We sell toys under our own brand online and want a small camera drone for beginners, boxed ready to fly with its own radio remote.
Most returns in this line are for parts broken in the first crashes and for battery trouble, so both matter here.

1. Volume is 100,000 sets a year. The maker moulds small plastic toys and assembles them by hand. Housing walls under 0.9 mm don't fill on its presses, and a mould may have two slides at most.
2. Ready to fly, the aircraft fits within 400 x 400 x 125 mm and weighs at most 160 g, so it can be flown in a living room.
3. It uses the lithium pack we stock: 3.7 V, 700 mAh, 16.5 g, up to 44 x 26.5 x 10 mm, with 35 mm leads and a two-pin plug at 2 mm pitch. Buyers change it without tools. It must not rattle in the parcel.
4. It hovers for 10 minutes on a charge with the camera on, which means 15.5 W from this pack.
5. At 3.7 V, full throttle lifts at least 1.4 times its weight.
6. It films forward at 720p onto a microSD card (15 x 11 x 1 mm) that comes out without opening anything.
7. It survives a landing at 10 g. A 1 N push against a wall must not bring a guard into a propeller. A blocked propeller stops within half a second.
8. Buyers can change propellers, guards and landing gear with one small screwdriver, without opening the body. We will post these as spares.
9. The remote runs on AA cells (14.5 x 50.5 mm at most). Their cover opens only with a tool and its screw can't be lost. A cell put in backwards makes no contact.
10. The radio works at 2.4 GHz over 50 m in the open.
11. On the line, no plug may fit the socket of a different circuit.

## Design

**What the brief fixes**

The pack holds 3.7 V x 0.7 Ah = 2.59 Wh, and 15.5 W empties it in 10 minutes. Power in hover therefore governs the aircraft. I plan on 148 g, or 1.45 N:
- Hover: 0.36 N on each of four rotors.
- Full throttle: 0.53 N on each, with strength worked at 0.55 N.
- Landing at 10 g: 14.5 N, or 7.3 N on each of two skids.

**Spending 15.5 W on lift**

1. *Four 146 mm propellers on a 180 mm square.* For a given lift, ideal power falls as diameter grows. Propellers of 65 mm, which small motors can turn directly, would need 146/65 = 2.2 times the power. Filling the 400 mm limit would allow about 165 mm, but torque for the same lift grows with diameter: 7.2 x 165/146 = 8.1 mN m, more than the drive gives. Neighbouring tips pass 34 mm apart.

2. *Coreless 8.5 x 20 mm motors with one 7:1 spur stage.* Direct drive would need 5.0 mN m / 0.64 mN m per amp = 7.8 A from each motor in hover. With 8 and 56 teeth of module 0.4 the axes lie 12.8 mm apart. At 0.9 gear efficiency, less 0.16 mN m of motor friction:

| | Propeller needs | Drive gives |
|---|---|---|
| Hover, 4,010 rpm | 5.0 mN m | 5.4 at 1.6 A |
| Full, 4,840 rpm | 7.2 mN m | 7.9 at the board's 2.2 A limit |

**Keeping small gears in mesh in a thin body**

3. *One holder carries motor and rotor shaft.* Seats in the lower shell would save four mouldings, but a wide 0.9 mm shell warps, and the mesh would warp with it. In the holder one mould sets the 12.8 mm. It stands on three feet, and the screws that close the pod trap it.

4. *The lift path is short.* The propeller's side screw pulls the 2 mm steel shaft. The gear's hub, pressed on the shaft's knurl, pushes up on the lower bronze bush, and the bush bears on a step in the holder. The bushes' middles are 16.8 mm apart.

**A light body that opens where it breaks**

5. *Two X-shaped ABS shells and four pod covers.* Walls are 0.9 mm, the maker's minimum, because the shells are the aircraft's heaviest mouldings. A single top would save four parts, but a cracked pod would then cost the whole top. Leads run inside the arms. The outer screw bosses sit 172 mm apart across the body and two mouldings shrink unlike, so their nests are slots with 0.6 mm of play along the arm and 0.2 mm across.

6. *Guards as full rings.* Each PP guard has five spokes, a brace and a ring round the propeller. Hoops over the outer quarter would save about 2 g each. Those 8 g raise hover power by nearly a tenth, nearly a minute of flight, but hoops would leave the inner sides open to fingers. The spokes pass about 5 mm from the blade tips.

**Pack, camera and ground**

7. *The pack slides into a belly bay from the tail.* The bay's mouth is 28.2 x 11.2 mm, and its draft leaves 27.4 x 10.4 mm at the inner end. A door on a hinge screw snaps over a ridge. Its 3 mm foam pad has 2.1 mm of room behind a 44 mm pack, so it holds the pack still. A pack under 43.1 mm would be loose. The plug goes into a socket under the tail and comes out before the door opens.

8. *The camera hangs under the bay in its own case*, on three screws. Its card leaves through a slot in the side.

9. *Two PP skids rather than feet under the pods.* Pod feet would load the arms 127 mm from the centre. Skids load the belly, and keep the camera 36 mm off the floor. Their seats lie 17 mm ahead of centre. Toeing the rails out 28 degrees brings their middles back level with it, since 37 mm x sin 28 = 17 mm. At the peg roots 7.3 N x 37 mm / 2 = 135 N mm acts on 7.3 mm³, or 18.5 MPa, against about 30 MPa at yield for PP.

**A remote that forgives a wrong cell**

10. *Four AA cells lie in a bay in the back.* A spring meets each minus end and a rigid boss each plus end. Ribs beside the boss stand 0.5 mm higher, so a cell's pip reaches it and a flat end doesn't. The cover hooks in by two tongues and closes with one screw, which a nylon washer keeps in place.

11. *One board carries two bought stick units and nine key switches.* Two key pads of four keys each rock on a central pivot, so a press closes one switch.

**Wiring**

12. Motors, lights, switch, camera, pack and the remote's supply each have a connector of a different family or number of ways. Motor leads are red and blue for one sense of rotation, white and black for the other. Both radios use a wire aerial of 31 mm, a quarter wave at 2.4 GHz.

**Making it at 100,000 a year**

- Housings, holders, door, caps and keys: ABS, injection moulded. The lower shell needs one slide, for bay and hinge; the stick cap needs two, for its waist.
- Propellers, guards, skids: PP, injection moulded, because they must bend before they break. Skids and propellers need a slide for their screw holes.
- Main gear acetal, pinion nylon, light lens clear PC, all moulded.
- Rotor shaft: stainless steel, headed, cross-drilled and ground.
- Cell contacts: nickel-plated steel, stamped. Cell springs: coiled wire.
- Battery pad: die-cut foam.
- Bought: motors, bushes, pack, camera module, stick units, switches, connectors and 51 screws.

**Order of assembly**

1. Press the bushes into the holder, the pinion on the motor and the gear on the shaft. Push the motor down into the holder and the shaft up through the bushes.
2. Fit lenses, lights, switch, belly sockets and board in the lower shell.
3. Set in four drives and plug in the leads.
4. Close the pod covers, then the upper shell, with screws from below.
5. Add guards, propellers, camera and skids.
6. Slide in the pack, hang the door, plug in.
7. Build the remote face down: keys, board, back, cells, cover.

For service, a propeller or skid takes one screw. A ring takes two, because its spokes lie under the propeller. A motor means taking off the four propellers and rings, then the upper shell and one pod cover, 19 screws in all, because its leads plug into the board.

**Check against the brief**

1. Volume and tooling: **missed** at thin rims. Outer housing walls are 0.9 mm or more, with two slides at most. But rims round some screw nests and pegs go down to about 0.65 mm. They must grow to 0.9 mm; how the thicker bosses meet the shell's floor and ribs is to be worked out, and whether the rims fill is to be tested.
2. Size: met, 350 x 350 x 108 mm over the rings. Mass: 148 g estimated, to be weighed.
3. Pack: met for size and tool-free change, but **missed** for rattling: it is held still only if longer than 43.1 mm. The pad must be thicker and softer. By how much is to be worked out from the shortest pack you stock; how short is that?
4. Hover: **missed**. At 148 g it takes about 16.9 W, which empties the cell in 9.2 minutes; keeping a tenth in reserve leaves about 8. Will you accept that or stock a larger pack? A quarter more charge would bring back about 10 minutes, but it needs a larger bay, and its 4 g bring lift down to 2.12 / 1.49 = 1.42, hardly above your 1.4.
5. Lift: 4 x 0.53 / 1.45 = 1.46 calculated, to be tested. At 3.5 V I expect about 1.3.
6. Camera and card: met. The module films 1280 x 720 forward, and the card's slot is 11.6 x 2 mm.
7. Landing: **missed** on one skid alone. The skids' pegs see 18.5 MPa if both touch together, but 37 MPa on one, past yield. They must grow from 4.2 to 5.3 mm: (5.3/4.2)³ = 2 halves the stress. How their wider sockets fit the shell is to be worked out. The legs then bear the most, 7.3 N x 18.5 mm / 4.8 mm³ = 28 MPa halfway down, hardly under yield. Pegs and legs are to be tested, with the shell's sockets. Guard: I estimate contact from 1.2 N, a thin margin, to be tested on the ring. Blocked rotor: the board is to cut it within 0.3 s, to be tested. Should the firmware's limit of 2.2 A fail, a comparator on each motor's shunt latches that motor off after 0.1 s over 3 A; blocked at full throttle it would draw 3.7 V / 0.46 ohm = 8 A. This trip is to be tested too. A blocked motor that draws less than 3 A is left to the firmware; whether motor and pod bear its heat, up to 3² x 0.36 = 3.2 W, is to be tested, and if not the trip must be set lower.
8. Spares: met. Their screws are reached from outside, and cross recesses 1.2 and 1.3 mm wide suit one driver.
9. Cells: met. Four of 14.5 mm take 58 of the bay's 59 mm, and 50.5 mm of length leaves the spring 4.1 mm. A reversed cell stops 0.5 mm short of the boss.
10. Range: to be tested.
11. Plugs: met between the kinds of circuit, in the aircraft and the remote. The remote's supply plug has four ways, because with two it would fit a motor's socket. But **missed** among the four motors: they share one type, and lead colour tells only their two senses of rotation apart. Each motor must get a number of ways no other plug has; board room is to be worked out. The four lights share a type too, each on its own resistor: unless the board makes those alike, their plugs must differ as well.

Other weak spots: either hand of propeller fits any shaft, so the clockwise ones are white and the others grey, and buyers replace like with like. A finger can still reach the blades over or under a ring. That stays open: how young are your users? A grille would close the gaps, but its mass and drag are to be worked out. The cooling windows under the gears can let in grass and hair; they must become narrower slots, and the motors' heat be tested with them.

The thicker battery pad, the motors' own plugs (and the lights', if their resistors differ), the thicker rims and pegs, the narrower slots, a grille and a bay for a larger pack aren't in the model that follows. Its release waits for all but the last two, and for your word on those.

design.py (build123d, millimetres) builds the pieces and their assembly, and ends with product, the parts list, where each made piece names the folder of its shop programs. Its other words: bodies: what moves as one, the first standing still; joins: how the copies of a body hold; joints: a tree, each at 0 in the pose drawn; after: joints that move first; holds_by: the pair that keeps a setting, or hand, or load; stops: copies that meet at the end of a range; couples: gears, screws, belts and cables; springs: their two ends; cables: drawn only; order: each copy with the way it comes from, and how far; show: about six seconds of the product at work; comes_out: pulls right out; beside: lies by the product; bends: pressed aside as the other moves; limbs: a latch, tab or flap that bends as part of its piece; yearly: how many are made in a year; spec: the ratings, loads, sizes and flows of such a product; turn: leaves its place by turning; drives: what moves each axis; balances: it walks, flies, swims or balances. Part 1 of 3:

FILE: design.py
"""Toy camera quadcopter with four geared rotors, and its radio remote."""

import math
from bisect import bisect
from functools import cache
from itertools import accumulate

from build123d import *


# ---- Airframe. Heights count from the joint between the shells; u runs out along an arm, v across it.
ROTOR_SQUARE = 180
ARM = ROTOR_SQUARE / math.sqrt(2)
DECK = 75  # the shells' joint above the floor
ARMS = {"front left": 225, "front right": 315, "rear right": 45, "rear left": 135}  # left and right as seen from the front
BLADE_ANGLES = {"front left": 11, "front right": 69, "rear right": 155, "rear left": 117}
CLOCKWISE = ("front right", "rear left")
WALL = 0.9  # thinnest ABS wall that fills
WALL_FILLET, RIB_FILLET = WALL / 2, 0.3  # in the lower shell's inside corners
DRAFT, SHUT_OFF = 0.7, 4  # of walls; of faces on which the mould's halves shut
POD_R, POD_AHEAD = 14.5, 4  # the pod ends in a half round about a point just beyond the rotor
POD_END = ARM + POD_AHEAD
RIM = [(27.6, 27.6), (33, 23.4), (42, 19.5), (57, 15.9), (77, 12.9), (92, 11), (102, 10.2), (110, 11.2), (118, 13.2), (126, 14.3), (POD_END, POD_R)]
# u at the rim, height, width of the flank, share of that width that starts level, share of the height that ends upright
CROWN = ((27.6, 18, 15.5, 0.36, 0.5), (42, 17.1, 12.8, 0.44, 0.5), (57, 15.2, 11.5, 0.5, 0.5), (77, 12.5, 10.3, 0.53, 0.52), (93, 10.4, 9.4, 0.55, 0.55), (103, 9.6, 8.7, 0.55, 0.55), (118, 8.8, 10, 0.55, 0.55), (POD_END, 8.4, 10.5, 0.55, 0.55))
KEEL = ((27.6, -11.2, 14, 0.45, 0.55), (42, -10.6, 11.5, 0.5, 0.55), (57, -9.6, 10.4, 0.52, 0.55), (77, -9, 9.4, 0.54, 0.55), (92, -8.9, 8.6, 0.55, 0.55), (103, -9.8, 7, 0.58, 0.6), (114, -11.2, 6, 0.64, 0.68), (POD_END, -11.4, 5.5, 0.68, 0.72))
SEAM, SEAM_GAP, SEAM_LEAN = 93, 0.15, 1.5  # between upper shell and pod cover
VENT_U, VENT_PITCH, VENTS, VENT_W = 53, 3.3, 4, 1.5
VENT_LONG, VENT_MARGIN = 3.4, 1.1

# ---- Screws: thread-forming, with their pilot and clearance holes
SCREW, SCREW_LONG, PILOT, CLEAR, HEAD_ROOM = 1.4, 6, 1.12, 1.6, 3
BOSS, CUP, NEST = 3, 4.9, 0.8  # a boss nests in the cup of the lower shell
SHELL_BOSSES = ((40, 5), (86, -NEST))  # u, height of the nest's floor
NEST_PLAYS = ((0.4, 0.4), (0.6, 0.2))  # along and across the arm: the outer nests are slots, which centre the shells however unlike they shrink
WIDE_CLEAR = 1.8  # ISO 273 coarse, for the screws of shells, skids and camera post
UPPER_RIBS, LOWER_RIBS, RIB_HIGH = (47, 72), (48, 79), 2.8

# ---- Drive. x counts outward from the rotor's axis.
MODULE, PINION_TEETH, GEAR_TEETH, SHIFT, BACKLASH = 0.4, 8, 56, 0.5, 0.1
MOTOR_X = -MODULE * (PINION_TEETH + GEAR_TEETH) / 2
MOTOR_D, MOTOR_LONG, MOTOR_Z, MOTOR_SHAFT, MOTOR_SHAFT_LONG = 8.5, 20, -5.05, 1, 4.3  # coreless 8520
PINION_Z, GEAR_Z, GEAR_HUB_Z, GEAR_HUB_D = (-9.3, -5.9), (-8.9, -6.9), (-9.3, -6.5), 3.8
GEAR_SHOULDER = 6.2  # under the web: it takes the gate, away from the thrust face
SHAFT_BORE, SHAFT_PLAY, SHAFT_TOP, KNURL_D, KNURL_TOP, SHAFT_HEAD = 2, 0.04, 24.2, 2.15, -6.7, (3.2, 0.6)
SHAFT_FLAT, SHAFT_REST = (0.7, 20.2), 1.4  # the flat that clocks the propeller: from the axis, lower end; the pip in the pod's floor that the shaft stands on
KNURL_PRESS = 0.1  # of gear and pinion on their knurls
END_FLOAT = 0.5  # over the gear's hub, and under the propeller's
BUSH_D, BUSH_LONG, BUSH_PROUD, BUSH_Z = 4, 2, 0.2, (GEAR_HUB_Z[1] + END_FLOAT, 10.8)
SEAT_PLAY, CRUSH_RIB, CRUSH = 0.16, (0.5, 60), 0.2  # the seats of motor and bushes are wide by the play; their ribs (depth, angle) are tight by twice the moulding tolerance
TOWER_D, TOWER_BORE, SOCKET_TOP = 6.2, 3.1, 5.5
POD_BOSSES, POD_SEAT, HOLDER_Z, EAR_D = ((-27, 0), (12.2, 8.2), (12.2, -8.2)), -2.9, (-2, -0.85), 3.5  # the holder stands on three feet
GUSSET, POD_TAB = (1.1, 5), (-1, 1.5, 1.8)  # thickness, top; the tabs that clock the pod cover: x, width, reach below the joint
HOOD_R, HOOD_TOP, HOOD_FRONT, HOOD_DRAFT = 7.1, 18.2, -8.6, 3
HOOD_SLOT = (-13.5, 1.8, 13)  # x, width, top
POD_OPENING = (-8.2, 6.3)  # from x, half width
SPINE = ((-33, 1.9), (-17.5, 3.7), 8.2)  # (x, radius) at each end, height of its axis

# ---- Propeller
HUB_Z, HUB_D, HUB_RECESS, HUB_VENT = (BUSH_Z[1] + BUSH_LONG + END_FLOAT, 29), (5, 6.4), (3.8, 3.8), 1.1
CROSS_Z, CROSS_SCREW, CROSS_PITCH, CROSS_LONG, CROSS_SEAT = SHAFT_TOP - 2, 1.2, 0.25, 4, 2.3  # near the shaft's end, where it is hardly bent
# radius; leading and trailing edge across; drop of the leading edge, middle and trailing edge below the hub; thickness
BLADE = [(0, -7.6, 7.6, 1.6, 0.3, 1.6, 1.3), (5.5, -7.7, 8.2, 0.8, 0.6, 3.6, 1.3), (13, -7.7, 13.3, 0.4, 2.2, 7.6, 1.1), (70.4, -6.1, 5.9, 1.6, 2.3, 4.4, 0.8), (73, -4.8, 4.2, 1.7, 2.3, 3.8, 0.8)]
BLADE_EDGE = 0.7

# ---- Guard
GUARD_SEAT, GUARD_Z, HOOP_Z, GUARD_EYE = 8.2, 10.2, 32, 15.3
GUARD_PEG, PEG_D, PEG_LONG, POST_D = (3.5, 9.3), 2, 3, 4.2  # pegs in sockets of the pod cover
SPOKE_D, BRACE_D, HOOP_D = (3.6, 2.2), 1.9, 2.5  # an outer spoke tapers from its root to the ring; an inner one is thin throughout
SPOKE_ANGLES, BRACE_R, HOOP_R = (135, 33), 53.5, 83.5  # of inner and outer spokes
SPOKE_RISE, SPOKE_BENDS = (78, 81.5), (22.5, 2)  # radii between which a spoke climbs; its two bends

# ---- Belly, with battery bay, board, lights and skids
BAY_W, BAY_Y, BAY_Z = 30, (-23.2, 23.7), (-24.3, -11.3)
TUNNEL = (28.2, 11.2)  # takes a 1S pouch cell up to 44 x 26.5 x 10
TUNNEL_Z = BAY_Z[0] + WALL + TUNNEL[1] / 2
BATTERY, BATTERY_Y = (25.5, 44, 9.6), -0.1
BATTERY_PAD, BATTERY_PAD_R, BATTERY_PAD_X = (16, 7, 3), 1, -3  # foam on the door, squeezed by three tenths
LEAD_NOTCH = (9, 4, 3.6)  # x, width and depth in the door's upper edge: the battery's leads leave here
DOOR_Y, DOOR_THICK, DOOR_HALF, DOOR_RIB = BAY_Y[1] + 0.3, 1.2, 5.5, (2.8, 1.6)  # the rib's height and thickness
HINGE, HINGE_LONG, HINGE_Z, HINGE_PLAY = (17.6, DOOR_Y + 1.7), 14, (-22.9, -13.6), 0.06  # the door turns on a long screw
LATCH_Y, LATCH_RIDGE, LATCH_BARB, LATCH_THICK, LATCH_Z = (8, 10), 1.4, 1.2, 2, (-22.8, -13.8)
DOOR_HUB, DOOR_OPEN = 1.85, 244  # it swings round until it lies against a skid
BOARD, BOARD_Z, BOARD_HOLES = (42, 38, 0.8), -4, (17.8, 15.8)
# Each kind of circuit has a connector that fits no other kind, but the four motors still share theirs: ways, pitch, width, length beyond the outer pins, height, height when mated
PICOBLADE, JST_SH, JST_ZH = (2, 1.25, 3.2, 3, 4.2, 5.6), (2, 1, 2.9, 3, 4.25, 6.3), (2, 1.5, 3.5, 3, 4.5, 5.6)  # motors, lights, switch
PICOBLADE_INLINE, BT2, SOCKET_FLANGE = (3, 1.25, 3.2, 3, 7, 9), (2, 2, 4.8, 3.9, 7.5, 11.5), 0.8  # camera, battery
PICOBLADE_SUPPLY = (4, 1.25, 3.2, 3, 4.2, 5.6)  # the remote's supply, which uses the two middle ways
MOTOR_SOCKET, LIGHT_SOCKET, SWITCH_SOCKET = (18.3, 11.1), (18.3, 3.6), (8.6, -16.6)
CAMERA_SOCKET, BATTERY_SOCKET = (-27, 13, -6), (-4, 32, -3.5)  # on short leads from the board, they look down out of the belly
BATTERY_PADS, CAMERA_PADS, AERIAL_PAD = ((9.3, 16.4), (5.4, 16.4)), ((-12.6, 16.6), (-9.8, 16.6), (-7, 16.6)), (-6, -17)
AERIAL, AERIAL_CORE, AERIAL_HOLE = (4, 27, 0.9), 0.5, 0.6  # a quarter wave at 2.4 GHz: rise, run, diameter
SWITCH_AT, SWITCH_BODY, SWITCH_TRAVEL = (22.4, -15, -11), (3.6, 8.6, 3.6), 2
SWITCH_WEB = (2, 2.4)  # joins the switch's box to the board's boss beside it: length, width
LENS_U, LENS, LENS_Z, LENS_WALL = 66, (12, 6.8), (-11, -6.7), 1
SKID_AT, SKID_SEAT, SKID_LEGS, SKID_PLUG = (32, -17), -12.4, 14, (4.2, 5.5)
SKID_PLAY, SKID_SLOT = 0.05, 0.4  # the front socket places a skid; the rear one is this much longer along its bar
SKID_TOE = 28  # the rails open toward the nose, clear of the camera's view, and reach 48 before and behind the centre of mass
SKID_SPREAD, SKID_FLAT, SKID_FEET, SKID_TIP, SKID_BEND = 37, 56, 40, 2.8, 10
SKID_LEG_D, SKID_RAIL_D, SKID_BAR = (4.8, 2.5), 2.8, (5.4, 1.6)

# ---- Camera. Heights count from the joint between its halves.
CAMERA, CAMERA_Y, CAMERA_R, CAMERA_WALL = (30, 38, 7.2), -8, 11, 1.05
CAMERA_Z = BAY_Z[0] - CAMERA[2]
SNOUT, SNOUT_END, LENS_HOLE = (17, 5.4), -31.5, 7  # width and half height
CAMERA_EARS, EAR_THICK, CAMERA_PEG, CAMERA_POST = (10, 14.5), 1.2, (0, -6, 3.2), (-6.5, -16)  # screwed on by two ears and a post
CAMERA_BOSSES, MODULE_THICK = ((6.5, -16), (-6.5, 2)), 0.8  # they pass through the module and nest in the bottom
CAMERA_SEAT = MODULE_THICK / 2 + WALL  # peg and post end here: the gate on the peg stays clear of the module, and the post stands in a cup of the camera's top
CAMERA_NEST = -MODULE_THICK / 2 - NEST
CARD, CARD_AT = (15, 11, 1), (8.1, -6, -1.7)  # microSD

# ---- Remote. It lies on its back, on the floor.
REMOTE_AT, REMOTE_TURN = (-13.8, -183), -2
OUTLINE = [(0, 45.6), (15, 46.8), (26, 51.4), (37, 54.4), (46.6, 52), (54.2, 44.4), (60.1, 29.4), (65, 8.7), (67.4, -14), (67.5, -35.6), (65.6, -48), (61.2, -53.6), (55.3, -55.2), (46.8, -52.7), (37.8, -45.2), (29, -36), (19.6, -30), (9.6, -28.1), (0, -27.7)]
CASE_WALL, CASE_JOINT, FACE_Z, FRONT_ROUND, BACK_ROUND = 1.6, 21, 36, 8, 6.5
CASE_FILLET = CASE_WALL / 2  # in the inside corners
STICK, PIVOT_Z, STICK_SWING, DOME_R, KNOB_D, KNOB_Z = (41.6, 22), 31, 25, 12.9, 18, 54  # the dome clears its window's edge by 0.75
COLLAR, STICK_WINDOW, BOWL_R = (18.2, 13.8, 40.6), (21, 5.5), 14.1  # radius below and above, top; side and corner radius
PAD, PAD_R, PAD_HUB, PAD_SPOKE, PAD_RIM_Z, KEY_TOP, KEY_PLAY = (21.5, -7), 11.9, 3.7, 1.3, 37, 37.8, 0.4
POWER_KEY, POWER_D, LAMP = (0, 21), 14, (0, 0)
DISH, GRIP_FACET = (33, 8, 0.5), ((42.3, -28.5), 21, 5.5, -49, 0.9)  # width, lower end, depth; centre, half axes, angle, depth
RADIO_BOARD, RADIO_Y, RADIO_Z = (104, 54, 1.6), 9, 22.4
CASE_SCREW, CASE_PILOT, CASE_CLEAR, CASE_BOSS, CASE_CUP, CASE_HEAD = (2.2, 8), 1.75, 2.4, 4.8, 7.4, 4.6
CASE_BOSSES, RADIO_POSTS = ((37, 46), (58, 0), (56, -38)), ((21, 15), (43, -8))
KEY_REACH, KEY_SWITCH, KEY_TRAVEL, KEY_PLATE_Z = 8.4, (4.2, 3.2, 1.8, 2.5), 0.25, (32.7, 33.8)
KEY_WALL, KEY_FILLET = 1, 0.5
KEY_FLOAT, KEY_POST, STICK_PROP = 0.35, 2.2, (5.4, 2.4)  # a key rests on its switch, clear of the face; a post of the back stands under each stick
CELL_D, CELL_LONG, CELL_PITCH, CELL_Z, CELL_Y = 14.3, 50.3, 14.8, 8.7, 9  # AA cells
CELL_BAY, COVER_THICK, COVER_CUP, COVER_SCREW_X, TONGUE_Y = (4 * CELL_PITCH, 56, 16.2), 1.5, 3.3, 36.5, 14
KEEPER, NAIL_NOTCH = (1.9, 4.5, 0.5), (42.3, 5.4, 10, 2.4)  # the washer that keeps the cover's screw: bore, diameter, thickness; x, length, width, depth
COVER_WEB = (3, 6)  # joins the boss of the cover's screw to the bay's wall: length, width
CONTACT, CONTACT_W, CONTACT_Z, CONTACT_BARB = 0.3, 11, (1.6, 15.4), (13, 0.2)  # barb: height, reach
BUTTON, SHROUD = (2.5, 0.8), 0.5  # a contact's boss: top, height; the ribs beside it stand this much higher, so that only a cell's pip reaches it
SPRING_WIRE, SPRING_D, SPRING_COILS, SPRING_FREE = 0.45, 5, 3.5, 8.2  # at minus: 3.4 to 5 N on cells of 49.2 to 50.5
SPRING_FITTED = CELL_BAY[1] - CELL_LONG - 2 * CONTACT - BUTTON[1]
LUG, LUG_TOP, LUG_HOLE = 3.5, 20.8, 1.5
SUPPLY_SOCKET, RADIO_AERIAL = (-39.5, -14.2), (20, 33)


# ---- Features that many pieces share
def tan(degrees):
    return math.tan(math.radians(degrees))


def polar(r, degrees):
    return r * math.cos(math.radians(degrees)), r * math.sin(math.radians(degrees))


def corners(x, y):
    return [(x, y), (-x, y), (-x, -y), (x, -y)]


def both_sides(*places):
    return [(side * x, y) for x, y in places for side in (-1, 1)]


def on_arms(*shapes):
    return [shape.rotate(Axis.Z, angle) for angle in ARMS.values() for shape in shapes]


def post(x, y, d, z0, z1, draft=DRAFT):
    """A round boss or pin of diameter d at z0 that widens toward z1."""
    plane = Plane((x, y, z0), x_dir=(0.6, 0.8, 0), z_dir=(0, 0, z1 - z0))
    high = abs(z1 - z0)
    return Solid.make_cone(d / 2, d / 2 + high * tan(draft), high, plane) if draft else Solid.make_cylinder(d / 2, high, plane)


def pad(x, y, long, wide, r, z0, z1, draft=DRAFT):
    """A block with corners of radius r that has its size at z0 and widens toward z1."""
    with BuildPart() as block:
        for z, more in ((z0, 0), (z1, abs(z1 - z0) * tan(draft))):
            with BuildSketch(Plane((x, y, z))):
                if not r:
                    Rectangle(long + 2 * more, wide + 2 * more)
                elif 2 * r >= min(long, wide):
                    SlotOverall(max(long, wide) + 2 * more, min(long, wide) + 2 * more, rotation=90 * (wide > long))
                else:
                    RectangleRounded(long + 2 * more, wide + 2 * more, r + more)
        loft(ruled=True)
    return block.part


def slab(x0, x1, y0, y1, z0, z1):
    return Solid.make_box(x1 - x0, y1 - y0, z1 - z0, Plane((x0, y0, z0)))


def turned(*profile):
    """A body of revolution about z from its (radius, height) corners."""
    with BuildPart() as body:
        with BuildSketch(Plane.XZ):
            with BuildLine():
                Polyline(*profile, close=True)
            make_face()
        revolve(axis=Axis.Z)
    return body.part


def swept(line, seam, *diameters):
    """A round rod along a line, from two half rounds; it tapers through the diameters at even steps."""
    normal = Vector(seam).cross(line % 0)
    with BuildPart() as body:
        for k, d in enumerate(diameters):
            t = k / max(len(diameters) - 1, 1)
            way = line % t
            with BuildSketch(Plane(line @ t, x_dir=seam if abs(way.dot(Vector(seam))) < 1e-6 else way.cross(normal), z_dir=way)):
                with BuildLine():
                    for start in (0, 180):
                        CenterArc((0, 0), d / 2, start, 180)
                make_face()
        sweep(path=line, multisection=len(diameters) > 1, clean=False)
    return body.part


def rod(points, bends, *diameters):
    """A round rod along straights and bends."""
    with BuildLine() as path:
        FilletPolyline(*points, radius=bends)
    first, second = (Vector(b) - Vector(a) for a, b in zip(points, points[1:3]))
    return swept(path.wire(), first.cross(first.cross(second)).normalized(), *diameters)


def pilot(x, y, z0, z1):
    """The pilot hole of a small screw that enters at z0, and its lead-in."""
    return [post(x, y, PILOT, z0, z1, -0.5), post(x, y, SCREW + 0.1, z0, z0 + math.copysign(0.4, z1 - z0), -35)]


def nest(x, y, d, floor):
    """The seat for the end of a boss of diameter d that comes from above, and its lead-in."""
    return [post(x, y, d + 0.1, floor, floor + 2, 2), post(x, y, d, floor + NEST - 0.4, floor + NEST + 0.1, 35)]


def roots(body, skin, joint=0):
    """The edges along which the features last added to a body meet a skin that is open at the height of its joint."""
    return [edge for edge in body.edges(Select.NEW) if abs((edge @ 0.5).Z - joint) > 0.5 and skin.shell().distance_to(edge @ 0.5) < 0.001]


def socket_size(connector):
    ways, pitch, wide, beyond, high, mated = connector
    return wide, beyond + pitch * (ways - 1)


def crush_ribs(x, crest, count, z0, z1):
    """Sharp ribs round a seat, with a lead-in at z1. The part that is pressed in flattens their crests, which yield while the seat's wall sees about 11 MPa."""
    deep, angle = CRUSH_RIB
    with BuildPart() as rib:
        for z, back in ((z0, 0), (z1 - math.copysign(0.5, z1 - z0), 0), (z1, 0.3)):
            with BuildSketch(Plane((crest / 2, 0, z))):
                half = (deep - back) * tan(angle / 2)
                Polygon((back, 0), (deep, -half), (deep, half), align=None)
        loft(ruled=True)
    return [rib.part.rotate(Axis.Z, (k + 0.25) * 360 / count).translate((x, 0, 0)) for k in range(count)]


def read(table, u):
    """The row of a table at u, on a smooth curve that is level at both ends."""
    k = min(max(bisect([row[0] for row in table], u) - 1, 0), len(table) - 2)
    step = table[k + 1][0] - table[k][0]
    t, row = (u - table[k][0]) / step, []
    for i in range(1, len(table[0])):
        rates = [(b[i] - a[i]) / (b[0] - a[0]) for a, b in zip(table, table[1:])]
        slopes = [0, *(2 * p * q / (p + q) if p * q > 0 else 0 for p, q in zip(rates, rates[1:])), 0]
        row.append((1 + 2 * t) * (1 - t) ** 2 * table[k][i] + t * (1 - t) ** 2 * step * slopes[k] + t * t * (3 - 2 * t) * table[k + 1][i] + t * t * (t - 1) * step * slopes[k + 1])
    return row


def fair(points, start, end):
    """A fair curve through points, which starts and ends in the given directions."""
    points = [Vector(*p) for p in points]
    run = [0, *accumulate((b - a).length for a, b in zip(points, points[1:]))]
    return Edge.make_spline(points, [Vector(*start).normalized(), Vector(*end).normalized()], parameters=run, scale=False)


@cache
def rim_line():
    return fair(RIM, (1, -1), (1, 0))


def half_width(u):
    return min((rim_line() @ (k / 200) for k in range(201)), key=lambda p: abs(p.X - u)).Y


def flank(table, along, inset):
    """The section square to the rim, from the edge of the flat top down to the shells' joint."""
    edge, way = rim_line() @ along, rim_line() % along
    high, wide, level, upright = read(table, edge.X)
    inward, side = Vector(way.Y, -way.X, 0), math.copysign(1, high)
    top = edge + inward * wide + Vector(0, 0, high)
    curve = Edge.make_bezier(top, top - inward * wide * level, edge + inward * abs(high) * upright * tan(2) + Vector(0, 0, high * upright), edge)
    if not inset:
        return curve
    steps = [k / 6 for k in range(7)]
    ways = [curve.tangent_at(t) for t in steps]
    points = [curve @ t + (inward * abs(w.Z) + Vector(0, 0, side * w.dot(inward))) * inset for t, w in zip(steps, ways)]
    points[-1] = edge + inward * inset
    long = sum((b - a).length for a, b in zip(points, points[1:]))
    return Edge.make_spline(points, [ways[0] * long, ways[-1] * long], parameters=steps, scale=False)


@cache
def hull(table, inset=0.0):
    """The solid X body on one side of the shells' joint: a lofted flank, its mirror image, the flat between them and the pod's round end, on every arm."""
    sections = [flank(table, k / 24, inset) for k in range(25)]
    side = Shell.make_loft([Wire([s]) for s in sections]).faces()[0]
    ridge = side.edges().sort_by(lambda e: abs((e @ 0.5).Z) + e.length)[-1]
    end = Face.revolve(sections[-1], 180, Axis((POD_END, 0, 0), (0, 0, -1)))
    inner, outer = sections[0] @ 0, sections[-1] @ 0
    tip = Edge.make_three_point_arc(outer, (POD_END + outer.Y, 0, outer.Z), (POD_END, -outer.Y, outer.Z))
    arm = [side, side.mirror(Plane.XZ), Face.make_surface_from_curves(ridge, ridge.mirror(Plane.XZ)), end, Face(Wire([tip, Edge.make_line(tip @ 1, tip @ 0)]))]
    faces = [*on_arms(*arm), Face(Wire.make_polygon([inner.rotate(Axis.Z, angle) for angle in ARMS.values()]))]
    rim = [e for f in faces for e in f.edges() if abs((e @ 0.5).Z) < 1e-4]
    return Solid(Shell([*faces, Face(Wire.combine(rim, 1e-5)[0])])).fix()


def vents(side):
    """Four slots in each flank of an arm."""
    slots = []
    for u in (VENT_U + k * VENT_PITCH for k in range(VENTS)):
        v = half_width(u) - VENT_MARGIN - VENT_LONG / 2
        slots += [pad(u, way * v, VENT_W, VENT_LONG, VENT_W / 2, side * 2, side * 18, 0.5) for way in (-1, 1)]
    return slots


def seam_block(beyond=0.0, lean=SEAM_LEAN):
    """All that lies inside the four seams."""
    return pad(0, 0, 2 * (SEAM + beyond), 2 * (SEAM + beyond), 0, 0, 25, -lean).rotate(Axis.Z, 45)


def cup(u, v, seat, guest=BOSS, play=(0.1, 0.1), clear=CLEAR):
    """A screw boss of the lower shell, and its holes: a nest for the boss above, and a well for the screw's head."""
    long, wide = (guest + room for room in play)
    body = post(u, v, CUP + guest - BOSS, seat + NEST, -14)
    socket = pad(u, v, long, wide, wide, seat, seat + 2, 2) if long > wide else post(u, v, wide, seat, seat + 2, 2)
    holes = [socket, post(u, v, clear, seat - 2, seat + 1, 0), post(u, v, HEAD_ROOM, seat - WALL, -15)]
    return body, holes


def teeth(count, shift, thinner, tip):
    """The outline of an involute spur wheel, with a tooth on +x."""
    pitch, angle = MODULE * count / 2, math.radians(20)
    base, root = pitch * math.cos(angle), pitch - MODULE * (1.25 - shift)
    involute = lambda r: math.tan(a := math.acos(min(base / r, 1))) - a
    half = lambda r: math.degrees((MODULE * (math.pi / 2 + 2 * shift * math.tan(angle)) - thinner) / (2 * pitch) + involute(pitch) - involute(r))
    start = max(base, root)
    with BuildSketch() as wheel:
        with BuildLine():
            for at in (360 * k / count for k in range(count)):
                for way in (-1, 1):
                    ThreePointArc(*[polar(r, at + way * half(r)) for r in (start, (start + tip) / 2, tip)])
                    if root < base:
                        Line(polar(root, at + way * half(base)), polar(base, at + way * half(base)))
                Line(polar(tip, at - half(tip)), polar(tip, at + half(tip)))
                Line(polar(root, at + half(start)), polar(root, at + 360 / count - half(start)))
        make_face()
    return wheel.sketch


# ---- Airframe
def make_upper_shell():
    bosses = [post(u, 0, BOSS, seat, 20) for u, seat in SHELL_BOSSES]
    ribs = [pad(u, 0, WALL, 30, 0, read(CROWN, u)[0] - WALL - RIB_HIGH, 20, 0.5) for u in UPPER_RIBS]
    with BuildPart() as room:
        add(hull(CROWN, WALL))
        add(on_arms(*bosses, *ribs), mode=Mode.SUBTRACT)
    with BuildPart() as shell:
        add(hull(CROWN))
        add(room.part, mode=Mode.SUBTRACT)
        add(seam_block(-SEAM_GAP / 2), mode=Mode.INTERSECT)
        add(on_arms(*[boss & slab(0, ARM, -9, 9, -9, 0) for boss, (u, seat) in zip(bosses, SHELL_BOSSES) if seat < 0]))
        add(on_arms(*[post(u, 0, PILOT, seat, read(CROWN, u)[0] - WALL - 0.3, -0.5) for u, seat in SHELL_BOSSES], *vents(1)), mode=Mode.SUBTRACT)
    return shell.part


def tunnel(beyond=0.0):
    """The battery's room, drafted toward the tail."""
    long = BAY_Y[1] - BAY_Y[0] - 1.1
    less = 2 * long * tan(0.5)
    with BuildPart() as room:
        with Locations(Location((0, BAY_Y[0] + 1.1, TUNNEL_Z), (-90, 0, 0))):
            add(pad(0, 0, TUNNEL[0] - less, TUNNEL[1] - less, 0.6, 0, long + beyond, 0.5))
        fillet(room.faces().sort_by(Axis.Y)[0].edges(), WALL_FILLET)
    return room.part


def bay(inset=0.0):
    with BuildPart() as box:
        add(pad(0, sum(BAY_Y) / 2, BAY_W - 2 * inset, BAY_Y[1] - BAY_Y[0] - 2 * inset, 1.2 - inset / 2, BAY_Z[0] + inset, -4))
        fillet(box.edges().group_by(Axis.Z)[0].filter_by(Axis.Y), 1 - inset / 2)
    return box.part


def hinge_gap(beyond=0.0):
    """The room between the two lugs of the door's hinge."""
    return Location((HINGE[0] + 0.5, BAY_Y[1] - 4, sum(HINGE_Z) / 2), (-90, 0, 0)) * pad(0, 0, 7, HINGE_Z[1] - HINGE_Z[0] - 0.1, 0, 0, 9 + beyond, 0.6)


ROOF_WINDOWS = ((0, -11, 24, 19), (0, 10.5, 24, 19))  # x, y, length, width
FLOOR_WINDOWS = ((-7.5, -2.5, 9, 20), (7.5, -6, 9, 27), (0, 15.7, 14, 10))  # a thumb in the last one slides the battery out
SKIDS = [Location((side * SKID_AT[0], SKID_AT[1], SKID_SEAT), (0, 0, 90 - side * (90 - SKID_TOE))) for side in (-1, 1)]
SKID_SEATS = [(*tuple((place * Location((0, y, 0))).position)[:2], y) for place in SKIDS for y in (-SKID_LEGS, 0, SKID_LEGS)]  # x, y, and the place along the skid's bar
SKID_TOP = SKID_SEAT + SKID_PLUG[1] + 0.3


def socket_pockets(wall, bottom):
    """The pockets in which the sockets of camera and battery hang by their flanges."""
    sizes = socket_size(PICOBLADE_INLINE), socket_size(BT2)[::-1]
    return [pad(x, y, a + 0.1 + 2 * wall, b + 0.1 + 2 * wall, wall, bottom, z - SOCKET_FLANGE + (0 if wall else 0.5), 0.5 if not wall else -0.5) for (x, y, z), (a, b) in zip((CAMERA_SOCKET, BATTERY_SOCKET), sizes)]


def skid_sockets():
    """For each skid a round socket, the pilot hole of its screw, and a slot."""
    d, deep, holes = SKID_PLUG[0] + SKID_PLAY, SKID_TOP - SKID_SEAT, []
    for side, place in zip((-1, 1), SKIDS):
        rear = side * SKID_LEGS
        holes += [place * hole for hole in (post(0, -rear, d, deep, 0, 0.5), post(0, 0, PILOT - 0.05, deep, 0, 0.5), pad(0, rear, d, d + SKID_SLOT, d, deep, 0, 0.5))]
        holes.append(place * post(0, -rear, d, deep, deep + 1, 0.5))  # the round socket runs on through the arm's rib
    return holes


def pod_windows():
    """Four cooling windows under each gear."""
    with BuildPart() as windows:
        with BuildSketch(Plane((ARM, 0, -9.6))):
            Circle(9)
            Circle(3.4, mode=Mode.SUBTRACT)
            Rectangle(20, 2, rotation=45, mode=Mode.SUBTRACT)
            Rectangle(20, 2, rotation=-45, mode=Mode.SUBTRACT)
        extrude(amount=-3)
    return windows.solids()


def make_lower_shell():
    cups = [*(cup(u, 0, seat, BOSS, play, WIDE_CLEAR) for (u, seat), play in zip(SHELL_BOSSES, NEST_PLAYS)), *(cup(ARM + x, y, POD_SEAT, EAR_D) for x, y in POD_BOSSES)]
    inside, bosses = hull(KEEL, WALL), [body for body, holes in cups]
    shaft_rest = post(ARM, 0, SHAFT_REST, GEAR_HUB_Z[0] - SHAFT_HEAD[1], -11, 20)
    ribs = [pad(u, 0, WALL, 30, 0, read(KEEL, u)[0] + WALL + RIB_HIGH, -14, 0.5) for u in LOWER_RIBS]
    lens_rim = pad(LENS_U, 0, LENS[0] + 2.1, LENS[1] + 2.1, LENS[1], LENS_Z[1], -14)
    switch_x, switch_y, switch_z = SWITCH_AT
    switch_box = pad(switch_x, switch_y, SWITCH_BODY[0] + 2.2, SWITCH_BODY[1] + 2.2, 1, switch_z - WALL, switch_z + 3, 0.5)
    skid_bosses = [post(x, y, SKID_PLUG[0] + 2 if leg else BOSS, SKID_TOP, SKID_SEAT) for x, y, leg in SKID_SEATS]
    board_bosses = [post(x, y, BOSS, BOARD_Z, -14) for x, y in corners(*BOARD_HOLES)]
    switch_web = pad(BOARD_HOLES[0] + BOSS / 2, -BOARD_HOLES[1], *SWITCH_WEB, 0, switch_z + 3, -14)
    skid_ribs = [place * pad(0, side * SKID_LEGS, 20, WALL, 0, SKID_TOP - SKID_SEAT - 0.5, 0, 0.5) for side, place in zip((-1, 1), SKIDS)]
    camera_seat = CAMERA_Z + CAMERA_SEAT
    with BuildPart() as lug:
        with BuildSketch(Plane.XY.offset(BAY_Z[0])):
            with Locations((HINGE[0], HINGE[1])):
                Circle(2)
            Polygon((14.4, BAY_Y[1] - 3), (16.4, BAY_Y[1] - 3), (HINGE[0] + 1.7, HINGE[1] - 0.9), (HINGE[0] - 1.6, HINGE[1] + 1), (14.4, BAY_Y[1] - 1), align=None)
        extrude(amount=17, taper=-DRAFT)
        add(hinge_gap(), mode=Mode.SUBTRACT)
    with BuildPart() as room:
        add([inside, bay(WALL + 0.3) & slab(-20, 20, -40, 40, BAY_Z[1], 0)])
        fillet(room.faces().sort_by(Axis.Z)[0].edges(), WALL_FILLET)
        add([*on_arms(*bosses[:-2], lens_rim), switch_box, *socket_pockets(1.05, -13), *skid_bosses[1:-1], *board_bosses[:-1]], mode=Mode.SUBTRACT)
        fillet(roots(room, inside), WALL_FILLET)
        add([*on_arms(*ribs), skid_bosses[0], skid_bosses[-1]], mode=Mode.SUBTRACT)
        fillet([edge for edge in roots(room, inside) if edge.length > 2 * WALL], RIB_FILLET)
        add([*on_arms(*bosses[-2:], shaft_rest), board_bosses[-1], switch_web, post(*HINGE, 4, -8, -14), *skid_ribs], mode=Mode.SUBTRACT)  # these merge with a wall or a boss
    with BuildPart() as shell:
        add(hull(KEEL))
        add([bay(), lug.part, switch_box, *[post(x, y, SKID_PLUG[0] + 2.2 if leg else BOSS, SKID_SEAT, -4) for x, y, leg in SKID_SEATS]])
        add([post(x, y, BOSS, CAMERA_Z + EAR_THICK, BAY_Z[0] + 0.3) for x, y in both_sides(CAMERA_EARS)])
        add([post(*CAMERA_PEG, camera_seat, BAY_Z[0] + 0.3), post(*CAMERA_POST, BOSS, camera_seat, BAY_Z[0] + 0.3)])
        add(pad(-BAY_W / 2, sum(LATCH_Y) / 2, 2 * LATCH_RIDGE, LATCH_Y[1] - LATCH_Y[0], 0.2, BAY_Z[0] + 1.5, -9))
        add(room.part, mode=Mode.SUBTRACT)
        add(on_arms(*[body & slab(0, ARM, -9, 9, 0, 9) for (body, holes), (u, seat) in zip(cups, SHELL_BOSSES) if seat > 0]))
        add(tunnel(1), mode=Mode.SUBTRACT)
        add(on_arms(*[hole for body, holes in cups for hole in holes]), mode=Mode.SUBTRACT)
        add(on_arms(*vents(-1), *pod_windows(), pad(LENS_U, 0, LENS[0] + 0.1, LENS[1] + 0.1, LENS[1], LENS_Z[1] + 0.5, -14)), mode=Mode.SUBTRACT)
        add([pad(x, y, a, b, 2, TUNNEL_Z, BAY_Z[1] + 1) for x, y, a, b in ROOF_WINDOWS], mode=Mode.SUBTRACT)
        add([pad(x, y, a, b, 2, TUNNEL_Z - 1, BAY_Z[0] - 1) for x, y, a, b in FLOOR_WINDOWS], mode=Mode.SUBTRACT)
        add(skid_sockets(), mode=Mode.SUBTRACT)
        add(post(*CAMERA_POST, PILOT, camera_seat, BAY_Z[0] - 0.2, -0.5), mode=Mode.SUBTRACT)
        add([post(x, y, PILOT, BOARD_Z, BOARD_Z - 6, -0.5) for x, y in corners(*BOARD_HOLES)], mode=Mode.SUBTRACT)
        add([post(x, y, PILOT, CAMERA_Z + EAR_THICK, BAY_Z[0] - 0.2, -0.5) for x, y in both_sides(CAMERA_EARS)], mode=Mode.SUBTRACT)
        add([pad(switch_x, switch_y, SWITCH_BODY[0] + 0.1, SWITCH_BODY[1] + 0.1, 0, switch_z, switch_z + 4), pad(switch_x, switch_y, 1.9, 1.9 + SWITCH_TRAVEL, 0, switch_z - 2, switch_z + 1, 0)], mode=Mode.SUBTRACT)
        add([*socket_pockets(0, -12), post(*HINGE, SCREW + HINGE_PLAY, BAY_Z[0] - 1, HINGE_Z[0] + 1, 0), post(*HINGE, PILOT, HINGE_Z[1] - 1, -7, 0)], mode=Mode.SUBTRACT)
    return shell.part


def hood(inset=0.0, front=HOOD_FRONT):
    """The D-shaped hood over the motor and its leads."""
    r = HOOD_R - inset
    with BuildPart() as body:
        add(pad(MOTOR_X + 8, 0, 16 + 2 * r, 2 * r, r, 3, HOOD_TOP - inset, -HOOD_DRAFT))
        fillet(body.edges().group_by(Axis.Z)[-1], 1.3 - inset)
        add(pad(front - 15, 0, 30, 30, 0, 2, 20, -HOOD_DRAFT), mode=Mode.INTERSECT)
    return body.part


def spine(inset=0.0):
    """The ridge under which the motor's leads leave the hood."""
    (x0, r0), (x1, r1), z = SPINE
    return Solid.make_cone(r0 - inset, r1 - inset, x1 - x0, Plane((x0, 0, z), x_dir=(0, 0, -1), z_dir=(1, 0, 0)))


def pod(inset=0.0, start=SEAM + SEAM_GAP / 2, lean=SEAM_LEAN):
    """The end of an arm beyond the seam, about the rotor's axis."""
    beyond = pad(0, 0, 2 * (ARM - start), 50, 0, 0, 25, -lean)
    return hull(CROWN, inset).rotate(Axis.Z, -45).translate((-ARM, 0, 0)) & beyond


def hood_slots(more=0.0):
    x, wide, top = HOOD_SLOT
    return [pad(x, way * 6, wide + more, 2.6 + more, 0, top + more, 2, 1) for way in (-1, 1)]


def make_pod_cover():
    pegs = [(GUARD_PEG[0], way * GUARD_PEG[1]) for way in (-1, 1)]
    bosses = [post(x, y, BOSS, HOLDER_Z[1], 14) for x, y in POD_BOSSES]
    webs = [Location((x, y, 0), (0, 0, math.degrees(math.atan2(y, x - POD_AHEAD)))) * pad(2, 0, 4, BOSS - 0.6, 0, 0, 12) for x, y in POD_BOSSES[1:]]
    tab_x, tab_w, tab_reach = POD_TAB
    inside = half_width(ARM + tab_x) - WALL
    with BuildPart() as room:
        add([pod(WALL), hood(WALL + 0.05, HOOD_FRONT + 2), spine(WALL)])
        add([*bosses, *webs, pad(GUARD_EYE + 2, 0, BOSS + 4.2, BOSS + 0.2, BOSS, 2.5, 12), *[post(x, y, POST_D, GUARD_SEAT - PEG_LONG - 1, 12) for x, y in pegs]], mode=Mode.SUBTRACT)
        add([pad(tab_x, way * inside, 1, 2 * tab_w, 0, 0, 12) for way in (-1, 1)], mode=Mode.SUBTRACT)
    with BuildPart() as cover:
        add([pod(), hood(), spine()])
        add([post(x, y, POST_D, GUARD_SEAT, 4.6 if y else 2, 2) for x, y in (*pegs, (GUARD_EYE, 0))])
        add(room.part, mode=Mode.SUBTRACT)
        add([boss & slab(-40, 40, -20, 20, -9, 0) for boss in bosses])
        with BuildSketch(Plane.YZ.offset(tab_x)):  # the tabs go inside the lower shell's rim
            for way in (-1, 1):
                Polygon(*[(way * (inside - y), z) for y, z in ((0.08, 0), (tab_w, 0), (tab_w - 0.05, -tab_reach), (0.55, -tab_reach), (0.15, -1))][::way], align=None)
        extrude(amount=0.5, both=True)
        start, half = POD_OPENING
        with BuildSketch(Plane.XY.offset(5)):
            Circle(half)
            Rectangle(-start, 2 * half, align=(Align.MAX, Align.CENTER))
        extrude(amount=6, taper=-1, mode=Mode.SUBTRACT)
        add([*hood_slots(), *[post(x, y, PEG_D + 0.05, 3, 9, 0.5) for x, y in pegs]], mode=Mode.SUBTRACT)
        add([*[hole for x, y in POD_BOSSES for hole in pilot(x, y, HOLDER_Z[1], 3.4 if y else 9.4)], *pilot(GUARD_EYE, 0, GUARD_SEAT, 3.4)], mode=Mode.SUBTRACT)
    return cover.part


def make_light_lens():
    bottom, top = LENS_Z
    with BuildPart() as lens:
        add(pad(0, 0, *LENS, LENS[1], top, bottom, -2))
        fillet(lens.edges().group_by(Axis.Z)[0], 2)
        add(pad(0, 0, LENS[0] + 2, LENS[1] + 2, LENS[1], top, top + LENS_WALL, 0))
        with BuildPart(mode=Mode.SUBTRACT) as hollow:
            add(pad(0, 0, LENS[0] - 2 * LENS_WALL, LENS[1] - 2 * LENS_WALL, LENS[1], top + LENS_WALL, bottom + LENS_WALL, -2))
            fillet(hollow.edges().group_by(Axis.Z)[0], 1)
            add(pad(0, 0, 5, 8, 0, top + LENS_WALL, bottom, 1), mode=Mode.SUBTRACT)
        add(turned((0, bottom + LENS_WALL), (1.54, bottom + LENS_WALL), (1.54, top + LENS_WALL - 0.2), (1.74, top + LENS_WALL), (0, top + LENS_WALL)), mode=Mode.SUBTRACT)  # takes a 3 mm LED
    return lens.part


def skid_line():
    """A leg's centre line, from the bar under the shell down to the rail: (outward, height)."""
    floor = -(DECK + SKID_SEAT) + SKID_RAIL_D / 2
    return [(0, -0.6), (0, -5), (SKID_SPREAD, floor + 5), (SKID_SPREAD, floor)]


def skid_leg(way):
    """A leg that leans out toward the rail's end and tapers to its foot, so that it springs evenly along its length."""
    with BuildLine() as path:
        FilletPolyline(*[(x, 0, z) for x, z in skid_line()], radius=SKID_BEND)
    line, (root, foot) = path.wire(), SKID_LEG_D
    with BuildPart() as leg:
        for t in (k / 24 for k in range(25)):
            lean, r = t * t * (3 - 2 * t), (root + (foot - root) * t) / 2
            with BuildSketch(Plane(line @ t + Vector(0, way * (SKID_LEGS + (SKID_FEET - SKID_LEGS) * lean)), x_dir=(line % t).cross(Vector(0, 1, 0)), z_dir=line % t)):
                Circle(r)
        loft()
    return leg.part


def make_skid():
    (wide, thick), (plug, deep) = SKID_BAR, SKID_PLUG
    x, floor = skid_line()[-1]
    tips = [(x, way * (SKID_FLAT + SKID_TIP), floor + SKID_TIP) for way in (-1, 1)]
    with BuildPart() as skid:
        add(rod([tips[0], (x, -SKID_FLAT, floor), (x, SKID_FLAT, floor), tips[1]], 4, SKID_RAIL_D))
        with Locations(*tips):
            Sphere(SKID_RAIL_D / 2 + 0.15)
        with BuildSketch(Plane.XY.offset(-thick)):
            SlotCenterToCenter(2 * SKID_LEGS, wide, rotation=90)
            Circle(WIDE_CLEAR / 2, mode=Mode.SUBTRACT)
        extrude(amount=thick)
        for way in (-1, 1):
            add(skid_leg(way))
            add(turned((0, -0.3), (plug / 2, -0.3), (plug / 2, deep - 0.5), (plug / 2 - 0.5, deep), (0, deep)).translate((0, way * SKID_LEGS, 0)))
    return skid.part


LATCH_X = -BAY_W / 2 - LATCH_RIDGE - 0.25  # the inner face of the latch's arm


def make_battery_door():
    x, y = HINGE
    outer, back, tip = DOOR_Y + DOOR_THICK, LATCH_X - LATCH_THICK, LATCH_X + 0.2 + LATCH_BARB
    middle, half = sum(HINGE_Z) / 2, (HINGE_Z[1] - HINGE_Z[0]) / 2 - 0.12
    notch_x, notch_w, notch_deep = LEAD_NOTCH
    with BuildPart() as door:
        with BuildSketch(Plane.XY.offset(middle)):
            Polygon((LATCH_X, DOOR_Y), (BAY_W / 2 - 0.9, DOOR_Y), (BAY_W / 2 - 0.9, outer), (LATCH_X, outer), align=None)
        extrude(amount=DOOR_HALF, both=True, taper=DRAFT)
        with BuildSketch(Plane.XY.offset(middle)):
            with Locations((x, y)):
                Circle(DOOR_HUB)
            Polygon((13, DOOR_Y), (x, DOOR_Y + 0.3), (x, y + 1.6), (13, DOOR_Y + 2), (11.5, outer), (11.5, DOOR_Y + 0.5), align=None)
        extrude(amount=half, both=True, taper=DRAFT)
        with BuildSketch(Plane.XY.offset(middle)):  # the latch, with its barb and a flare for a fingernail
            catch = LATCH_Y[0] - 0.07
            Polygon((LATCH_X + 2, outer + 0.6), (back, outer + 0.6), (back, catch - 1.5), (back - 1.2, catch - 3.5), (back, catch - 4.3), (LATCH_X, catch - 2.9), (tip, catch - 0.4), (tip, catch), (LATCH_X, catch), (LATCH_X, DOOR_Y - 0.6), (LATCH_X + 0.6, DOOR_Y), (LATCH_X + 2, DOOR_Y), align=None)
        extrude(amount=(LATCH_Z[1] - LATCH_Z[0]) / 2, both=True, taper=DRAFT)
        with BuildSketch(Plane.XY.offset(middle)):  # a rib keeps the plate from bending with the latch
            Polygon((back + 0.3, outer - 0.5), (13, outer - 0.5), (13, outer + 0.5), (4, outer + DOOR_RIB[0]), (back + 1.5, outer + DOOR_RIB[0]), (back + 0.3, outer + 0.5), align=None)
        extrude(amount=DOOR_RIB[1] / 2, both=True, taper=DRAFT)
        add(pad(notch_x, outer, notch_w, 4, 0, middle + DOOR_HALF - notch_deep, middle + DOOR_HALF, 3), mode=Mode.SUBTRACT)
        add(post(x, y, SCREW + HINGE_PLAY, *HINGE_Z, 0), mode=Mode.SUBTRACT)
    return door.part


def make_battery_pad():
    with BuildPart() as foam:
        with BuildSketch():
            RectangleRounded(*BATTERY_PAD[:2], BATTERY_PAD_R)
        extrude(amount=BATTERY_PAD[2])
    return foam.part


# ---- Drive
def make_motor_holder():
    low, high = HOLDER_Z
    foot, top = BUSH_Z[0] + BUSH_PROUD, BUSH_Z[1] + BUSH_LONG - BUSH_PROUD
    grow = lambda z: abs(z - low) * tan(DRAFT)
    tower, socket, bore = TOWER_D / 2 + grow(top), MOTOR_D / 2 + 1.2 + grow(SOCKET_TOP), (MOTOR_D + SEAT_PLAY) / 2
    seat, (neck, *wings), (thick, ridge) = (BUSH_D + SEAT_PLAY) / 2, POD_BOSSES, GUSSET
    reach = math.hypot(*wings[0])
    with BuildPart() as gusset:  # from the tower to a foot
        with BuildSketch(Plane.XZ):
            Polygon((2, high), (reach - BOSS / 2 - 0.3, high), (reach - BOSS / 2 - 0.4, high + 1.2), (TOWER_D / 2, ridge), (2, ridge), align=None)
        extrude(amount=1, both=True)
        add(pad(0, 0, 60, thick, 0, high, ridge + 1, -DRAFT), mode=Mode.INTERSECT)
    with BuildPart() as holder:
        with BuildSketch(Plane.XY.offset(low)):
            for x, y in POD_BOSSES:
                SlotCenterPoint((x / 2, y / 2), (x, y), EAR_D + 0.1)
        extrude(amount=high - low)
        add([*[post(x, y, EAR_D, POD_SEAT, low, 0) for x, y in POD_BOSSES], post(*neck, CUP + 0.2, low, high + NEST, -DRAFT)])
        add(turned((0, foot), (tower - grow(foot), foot), (tower, low), (TOWER_D / 2, top), (0, top)))
        add(turned((0, MOTOR_Z - 1.05), (socket - grow(MOTOR_Z - 1.05), MOTOR_Z - 1.05), (socket, low), (socket - grow(SOCKET_TOP), SOCKET_TOP), (0, SOCKET_TOP)).translate((MOTOR_X, 0, 0)))
        with BuildSketch(Plane.XY.offset(high)):  # web between socket and tower
            with Locations((MOTOR_X / 2 + 1, 0)):
                Rectangle(6, thick)
        extrude(amount=ridge - high, taper=DRAFT)
        add([gusset.part.rotate(Axis.Z, math.degrees(math.atan2(y, x))) for x, y in wings])
        with BuildPart():  # gusset from the socket to the foot in the neck
            with BuildSketch(Plane.XZ):
                Polygon((neck[0] + 2, high), (MOTOR_X - 4.6, high), (MOTOR_X - 4.6, 2.5), (neck[0] + 2, high + 0.6), align=None)
            extrude(amount=1, both=True)
            add(pad(0, 0, 60, thick, 0, high, 4, -1), mode=Mode.INTERSECT)
        step, waist = (BUSH_Z[0] + BUSH_LONG, BUSH_Z[1]), TOWER_BORE / 2
        add(turned((0, foot), (seat + 0.2, foot), (seat, foot + 0.25), (seat, step[0]), (waist - 0.08, step[0]), (waist - 0.12, low), (waist, step[1]), (seat, step[1]), (seat, top - 0.25), (seat + 0.2, top), (0, top)), mode=Mode.SUBTRACT)
        add(turned((0, -8), (2.9, -8), (2.9, MOTOR_Z), (bore, MOTOR_Z), (bore + 0.1, SOCKET_TOP - 0.4), (bore + 0.3, SOCKET_TOP), (0, SOCKET_TOP)).translate((MOTOR_X, 0, 0)), mode=Mode.SUBTRACT)
        add(crush_ribs(MOTOR_X, MOTOR_D - CRUSH, 6, MOTOR_Z, SOCKET_TOP - 0.5))
        add([*crush_ribs(0, BUSH_D - CRUSH, 6, step[0], foot + 0.05), *crush_ribs(0, BUSH_D - CRUSH, 6, step[1], top - 0.05)])
        add([*[post(x, y, CLEAR, POD_SEAT, high, 0) for x, y in POD_BOSSES], *nest(*neck, BOSS, high)], mode=Mode.SUBTRACT)
    return holder.part


def shaft_profile():
    (head, thick), r = SHAFT_HEAD, (SHAFT_BORE - SHAFT_PLAY) / 2
    z = GEAR_HUB_Z[0]
    return [(0, z - thick), (head / 2 - 0.2, z - thick), (head / 2, z - thick + 0.2), (head / 2, z), (KNURL_D / 2, z), (KNURL_D / 2, KNURL_TOP - 0.3), (r, KNURL_TOP), (r, SHAFT_TOP - 0.3), (r - 0.3, SHAFT_TOP), (0, SHAFT_TOP)]


def make_rotor_shaft():
    with BuildPart() as shaft:
        add(turned(*shaft_profile()))
        add(slab(-1, 1, -2, -SHAFT_FLAT[0], SHAFT_FLAT[1], SHAFT_TOP), mode=Mode.SUBTRACT)
        with Locations((0, 0, CROSS_Z)):
            Cylinder(CROSS_SCREW / 2, 4, rotation=(90, 0, 0), mode=Mode.SUBTRACT)
    return shaft.part


GEAR_RIM, GEAR_WEB, GEAR_HOLES = 9.4, 0.9, (6, 6.3, 4.8)  # rim's inner radius; holes: count, radius of their circle, diameter


def make_main_gear():
    low, high = GEAR_Z
    count, circle, d = GEAR_HOLES
    bore = (KNURL_D - KNURL_PRESS) / 2
    with BuildPart() as gear:
        with BuildSketch(Plane.XY.offset(low)):
            add(teeth(GEAR_TEETH, -SHIFT, BACKLASH, MODULE * (GEAR_TEETH / 2 + 1 - SHIFT)), rotation=180 / GEAR_TEETH)
            Circle(GEAR_RIM, mode=Mode.SUBTRACT)
        extrude(amount=high - low)
        with BuildSketch(Plane.XY.offset((low + high - GEAR_WEB) / 2)):
            Circle(GEAR_RIM + 0.2)
            with PolarLocations(circle, count):
                Circle(d / 2, mode=Mode.SUBTRACT)
        extrude(amount=GEAR_WEB)
        add([post(0, 0, GEAR_HUB_D, *GEAR_HUB_Z, 0), post(0, 0, GEAR_SHOULDER, GEAR_HUB_Z[0], (low + high) / 2, 0)])
        add(turned((0, GEAR_HUB_Z[0]), (bore + 0.25, GEAR_HUB_Z[0]), (bore, GEAR_HUB_Z[0] + 0.3), (bore, GEAR_HUB_Z[1]), (0, GEAR_HUB_Z[1])), mode=Mode.SUBTRACT)
    return gear.part

def make_pinion():
    low, high = PINION_Z
    bore = (MOTOR_SHAFT - KNURL_PRESS) / 2
    with BuildPart() as pinion:
        with BuildSketch(Plane.XY.offset(low)):
            add(teeth(PINION_TEETH, SHIFT, 0, MODULE * (PINION_TEETH / 2 + 0.85 + SHIFT)))
        extrude(amount=high - low)
        add(turned((0, low), (bore, low), (bore, high - 0.3), (bore + 0.2, high), (0, high)), mode=Mode.SUBTRACT)
    return pinion.part


def blade_stations():
    """The sections of both blades, from tip to tip: x, and the upper face's three points (y, z) from -y to +y, and the thickness."""
    top = HUB_Z[1]
    one = [(r, [(lead, top - a), ((lead + trail) / 2, top - b), (trail, top - c)], thick) for r, lead, trail, a, b, c, thick in BLADE]
    return [(-r, [(-y, z) for y, z in reversed(points)], thick) for r, points, thick in reversed(one[1:])] + one


def make_propeller_cw():
    (low, top), (stem, crown), (recess, deep) = HUB_Z, HUB_D, HUB_RECESS
    with BuildPart() as propeller:
        for x, points, thick in blade_stations():
            under = [(y, z - t) for (y, z), t in zip(points, (BLADE_EDGE, thick, BLADE_EDGE))]
            with BuildSketch(Plane.YZ.offset(x)):
                with BuildLine():
                    ThreePointArc(*points)
                    Line(points[2], under[2])
                    ThreePointArc(*reversed(under))
                    Line(under[0], points[0])
                make_face()
        loft(ruled=True)
        add(turned((0, low), (stem / 2, low), (stem / 2 + 0.1, top - deep - 3), (crown / 2, top - deep + 1), (crown / 2 + 0.05, top - 1), (crown / 2, top - 0.2), (crown / 2 - 0.2, top), (0, top)))
        bore = SHAFT_BORE / 2
        with BuildPart(mode=Mode.SUBTRACT):  # the bore's floor stops on the shaft's end and its flat clocks it, so the screw's holes line up
            add(turned((0, low), (bore + 0.3, low), (bore + 0.06, low + 0.3), (bore, SHAFT_TOP), (HUB_VENT / 2, SHAFT_TOP), (HUB_VENT / 2, top - deep), (recess / 2 - 0.1, top - deep), (recess / 2, top), (0, top)))
            with BuildSketch(Plane.YZ):
                flat, start = SHAFT_FLAT
                Polygon((-bore - 0.2, start + 0.2), (-flat - 0.05, start + 0.8), (-flat - 0.02, SHAFT_TOP), (-bore - 0.2, SHAFT_TOP), align=None)
            extrude(amount=bore, both=True, mode=Mode.SUBTRACT)
        with BuildSketch(Plane.XZ.offset(CROSS_SEAT)):  # the side screw's seat and hole
            with Locations((0, CROSS_Z)):
                Circle(1.25)
        extrude(amount=1, mode=Mode.SUBTRACT)
        with Locations((0, 0, CROSS_Z)):
            Cylinder(CROSS_SCREW / 2 + 0.05, 8, rotation=(90, 0, 0), mode=Mode.SUBTRACT)
    return propeller.part


def make_propeller_ccw():
    with BuildPart() as propeller:
        add(mirror(make_propeller_cw(), about=Plane.YZ, mode=Mode.PRIVATE))
    return propeller.part


def spoke_line(start, end):
    """A spoke's centre line: (distance from the rotor's axis, height)."""
    return [(start, GUARD_Z), (SPOKE_RISE[0], GUARD_Z), (SPOKE_RISE[1], HOOP_Z), (end, HOOP_Z)]


def make_guard():
    eye, (peg_x, peg_y) = GUARD_EYE, GUARD_PEG
    section = [polar(HOOP_D / 2 / math.cos(math.pi / 8), 45 * k + 22.5) for k in range(8)]
    ring = turned(*[(HOOP_R + x, HOOP_Z + z) for x, z in section]).rotate(Axis.Z, 180)  # eight flats; its seam lies clear of the spokes
    sides = []
    for angle in SPOKE_ANGLES:  # the outer spoke comes last, because the brace joins it
        along, across = Vector(*polar(1, angle)), Vector(*polar(1, angle + 90))
        start, aside = Vector(peg_x, peg_y).dot(along), Vector(peg_x, peg_y).dot(across)
        end = math.sqrt(HOOP_R**2 - aside**2)
        sides.append([along * (s - aside**2 / (2 * s) * (start < s < end)) + across * aside + Vector(0, 0, z) for s, z in spoke_line(start, end)])
    joint = along * math.sqrt(BRACE_R**2 - aside**2) + across * aside
    brace = Edge.make_three_point_arc((joint.X, -joint.Y, GUARD_Z), (BRACE_R, 0, GUARD_Z), (joint.X, joint.Y, GUARD_Z))
    with BuildPart() as guard:
        add([ring, swept(brace, (0, 0, -1), BRACE_D)])
        add(rod([(s, 0, z) for s, z in spoke_line(eye, HOOP_R)], SPOKE_BENDS, *SPOKE_D))
        for way in (-1, 1):
            add(rod([(p.X, way * p.Y, p.Z) for p in sides[1]], SPOKE_BENDS, *SPOKE_D))
        with BuildSketch(Plane.XY.offset(GUARD_Z)):
            SlotArc(Edge.make_three_point_arc((peg_x, -peg_y), (eye - 2.2, 0), (peg_x, peg_y)), 3.2)
        extrude(amount=1.2, both=True)
        high = 2 * GUARD_Z - GUARD_SEAT
        add([post(eye, 0, 5.2, GUARD_SEAT, high, 0), *[post(peg_x, way * peg_y, POST_D, GUARD_SEAT, high, 0) for way in (-1, 1)]])
        add([post(peg_x, way * peg_y, PEG_D, GUARD_SEAT, GUARD_SEAT - PEG_LONG, -2) for way in (-1, 1)])
        add([rod([(p.X, way * p.Y, p.Z) for p in sides[0]], SPOKE_BENDS, SPOKE_D[1]) for way in (-1, 1)])  # the inner spokes start inside the posts
        add([post(eye, 0, CLEAR, GUARD_SEAT, high, 0), post(eye, 0, HEAD_ROOM - 0.1, GUARD_Z, high, 0)], mode=Mode.SUBTRACT)
    return guard.part


# ---- Camera
def camera_skin(inset=0.0):
    """The upper half of the camera's body and snout."""
    wide, long, high = CAMERA
    with BuildPart() as skin:
        add(pad(0, CAMERA_Y, wide - 2 * inset, long - 2 * inset, CAMERA_R - inset, 0, high - inset, -3))
        fillet(skin.edges().group_by(Axis.Z)[-1], 3.2 - inset)
        with BuildPart() as snout:
            add(pad(0, SNOUT_END + 7, SNOUT[0] - 2 * inset, 14 - 2 * inset, 3 - inset, 0, SNOUT[1] - inset, -3))
            fillet(snout.edges().group_by(Axis.Z)[-1], 1.5 - inset)
    return skin.part


def camera_half():
    with BuildPart() as half:
        add(camera_skin())
        add(camera_skin(CAMERA_WALL), mode=Mode.SUBTRACT)
        with Locations((0, SNOUT_END, 0)):
            Cylinder(LENS_HOLE / 2, 4, rotation=(90, 0, 0), mode=Mode.SUBTRACT)
    return half.part


def lead_notch():
    """The two halves grip the three leads here, side by side."""
    return pad(-CAMERA[0] / 2, CAMERA_Y, 4, 2, 0, 0.6, 0, 3)


def card_notch():
    return pad(CAMERA[0] / 2, CARD_AT[1], 5, CARD[1] + 0.6, 0, CARD_AT[2] - 0.3, 0, 3)


def make_camera_top():
    roof = CAMERA[2] - WALL / 2
    with BuildPart() as top:
        add(camera_half())
        add([post(x, y, BOSS, CAMERA_NEST, roof, 0.5) for x, y in CAMERA_BOSSES])
        add([pad(x, y, CUP, WALL, 0, MODULE_THICK / 2, roof, 0.5) for x, y in CAMERA_BOSSES])  # they clamp the module
        add(post(*CAMERA_POST, BOSS + 0.4 + 2 * WALL, MODULE_THICK / 2, roof))
        with BuildSketch():
            with Locations(*[(x, y - 4) for x, y in both_sides(CAMERA_EARS)]):
                SlotCenterToCenter(8, 4.6, rotation=90)
            with Locations((0, CAMERA_Y)):
                RectangleRounded(CAMERA[0] - WALL, CAMERA[1] - WALL, CAMERA_R - WALL / 2, mode=Mode.SUBTRACT)
            with Locations(*both_sides(CAMERA_EARS)):
                Circle(CLEAR / 2, mode=Mode.SUBTRACT)
        extrude(amount=EAR_THICK)
        add([hole for x, y in CAMERA_BOSSES for hole in pilot(x, y, CAMERA_NEST, roof - 0.6)], mode=Mode.SUBTRACT)
        add([post(*CAMERA_PEG[:2], CAMERA_PEG[2] + 0.4, roof - 2, roof + 2, 0), lead_notch()], mode=Mode.SUBTRACT)
        add([post(*CAMERA_POST, BOSS + 0.4, CAMERA_SEAT, roof + 2), post(*CAMERA_POST, WIDE_CLEAR, 0, CAMERA_SEAT, 0)], mode=Mode.SUBTRACT)
    return top.part


CAMERA_SCREWS = [*((x, y, CAMERA_NEST - 1) for x, y in CAMERA_BOSSES), (*CAMERA_POST, -MODULE_THICK / 2 - 1)]
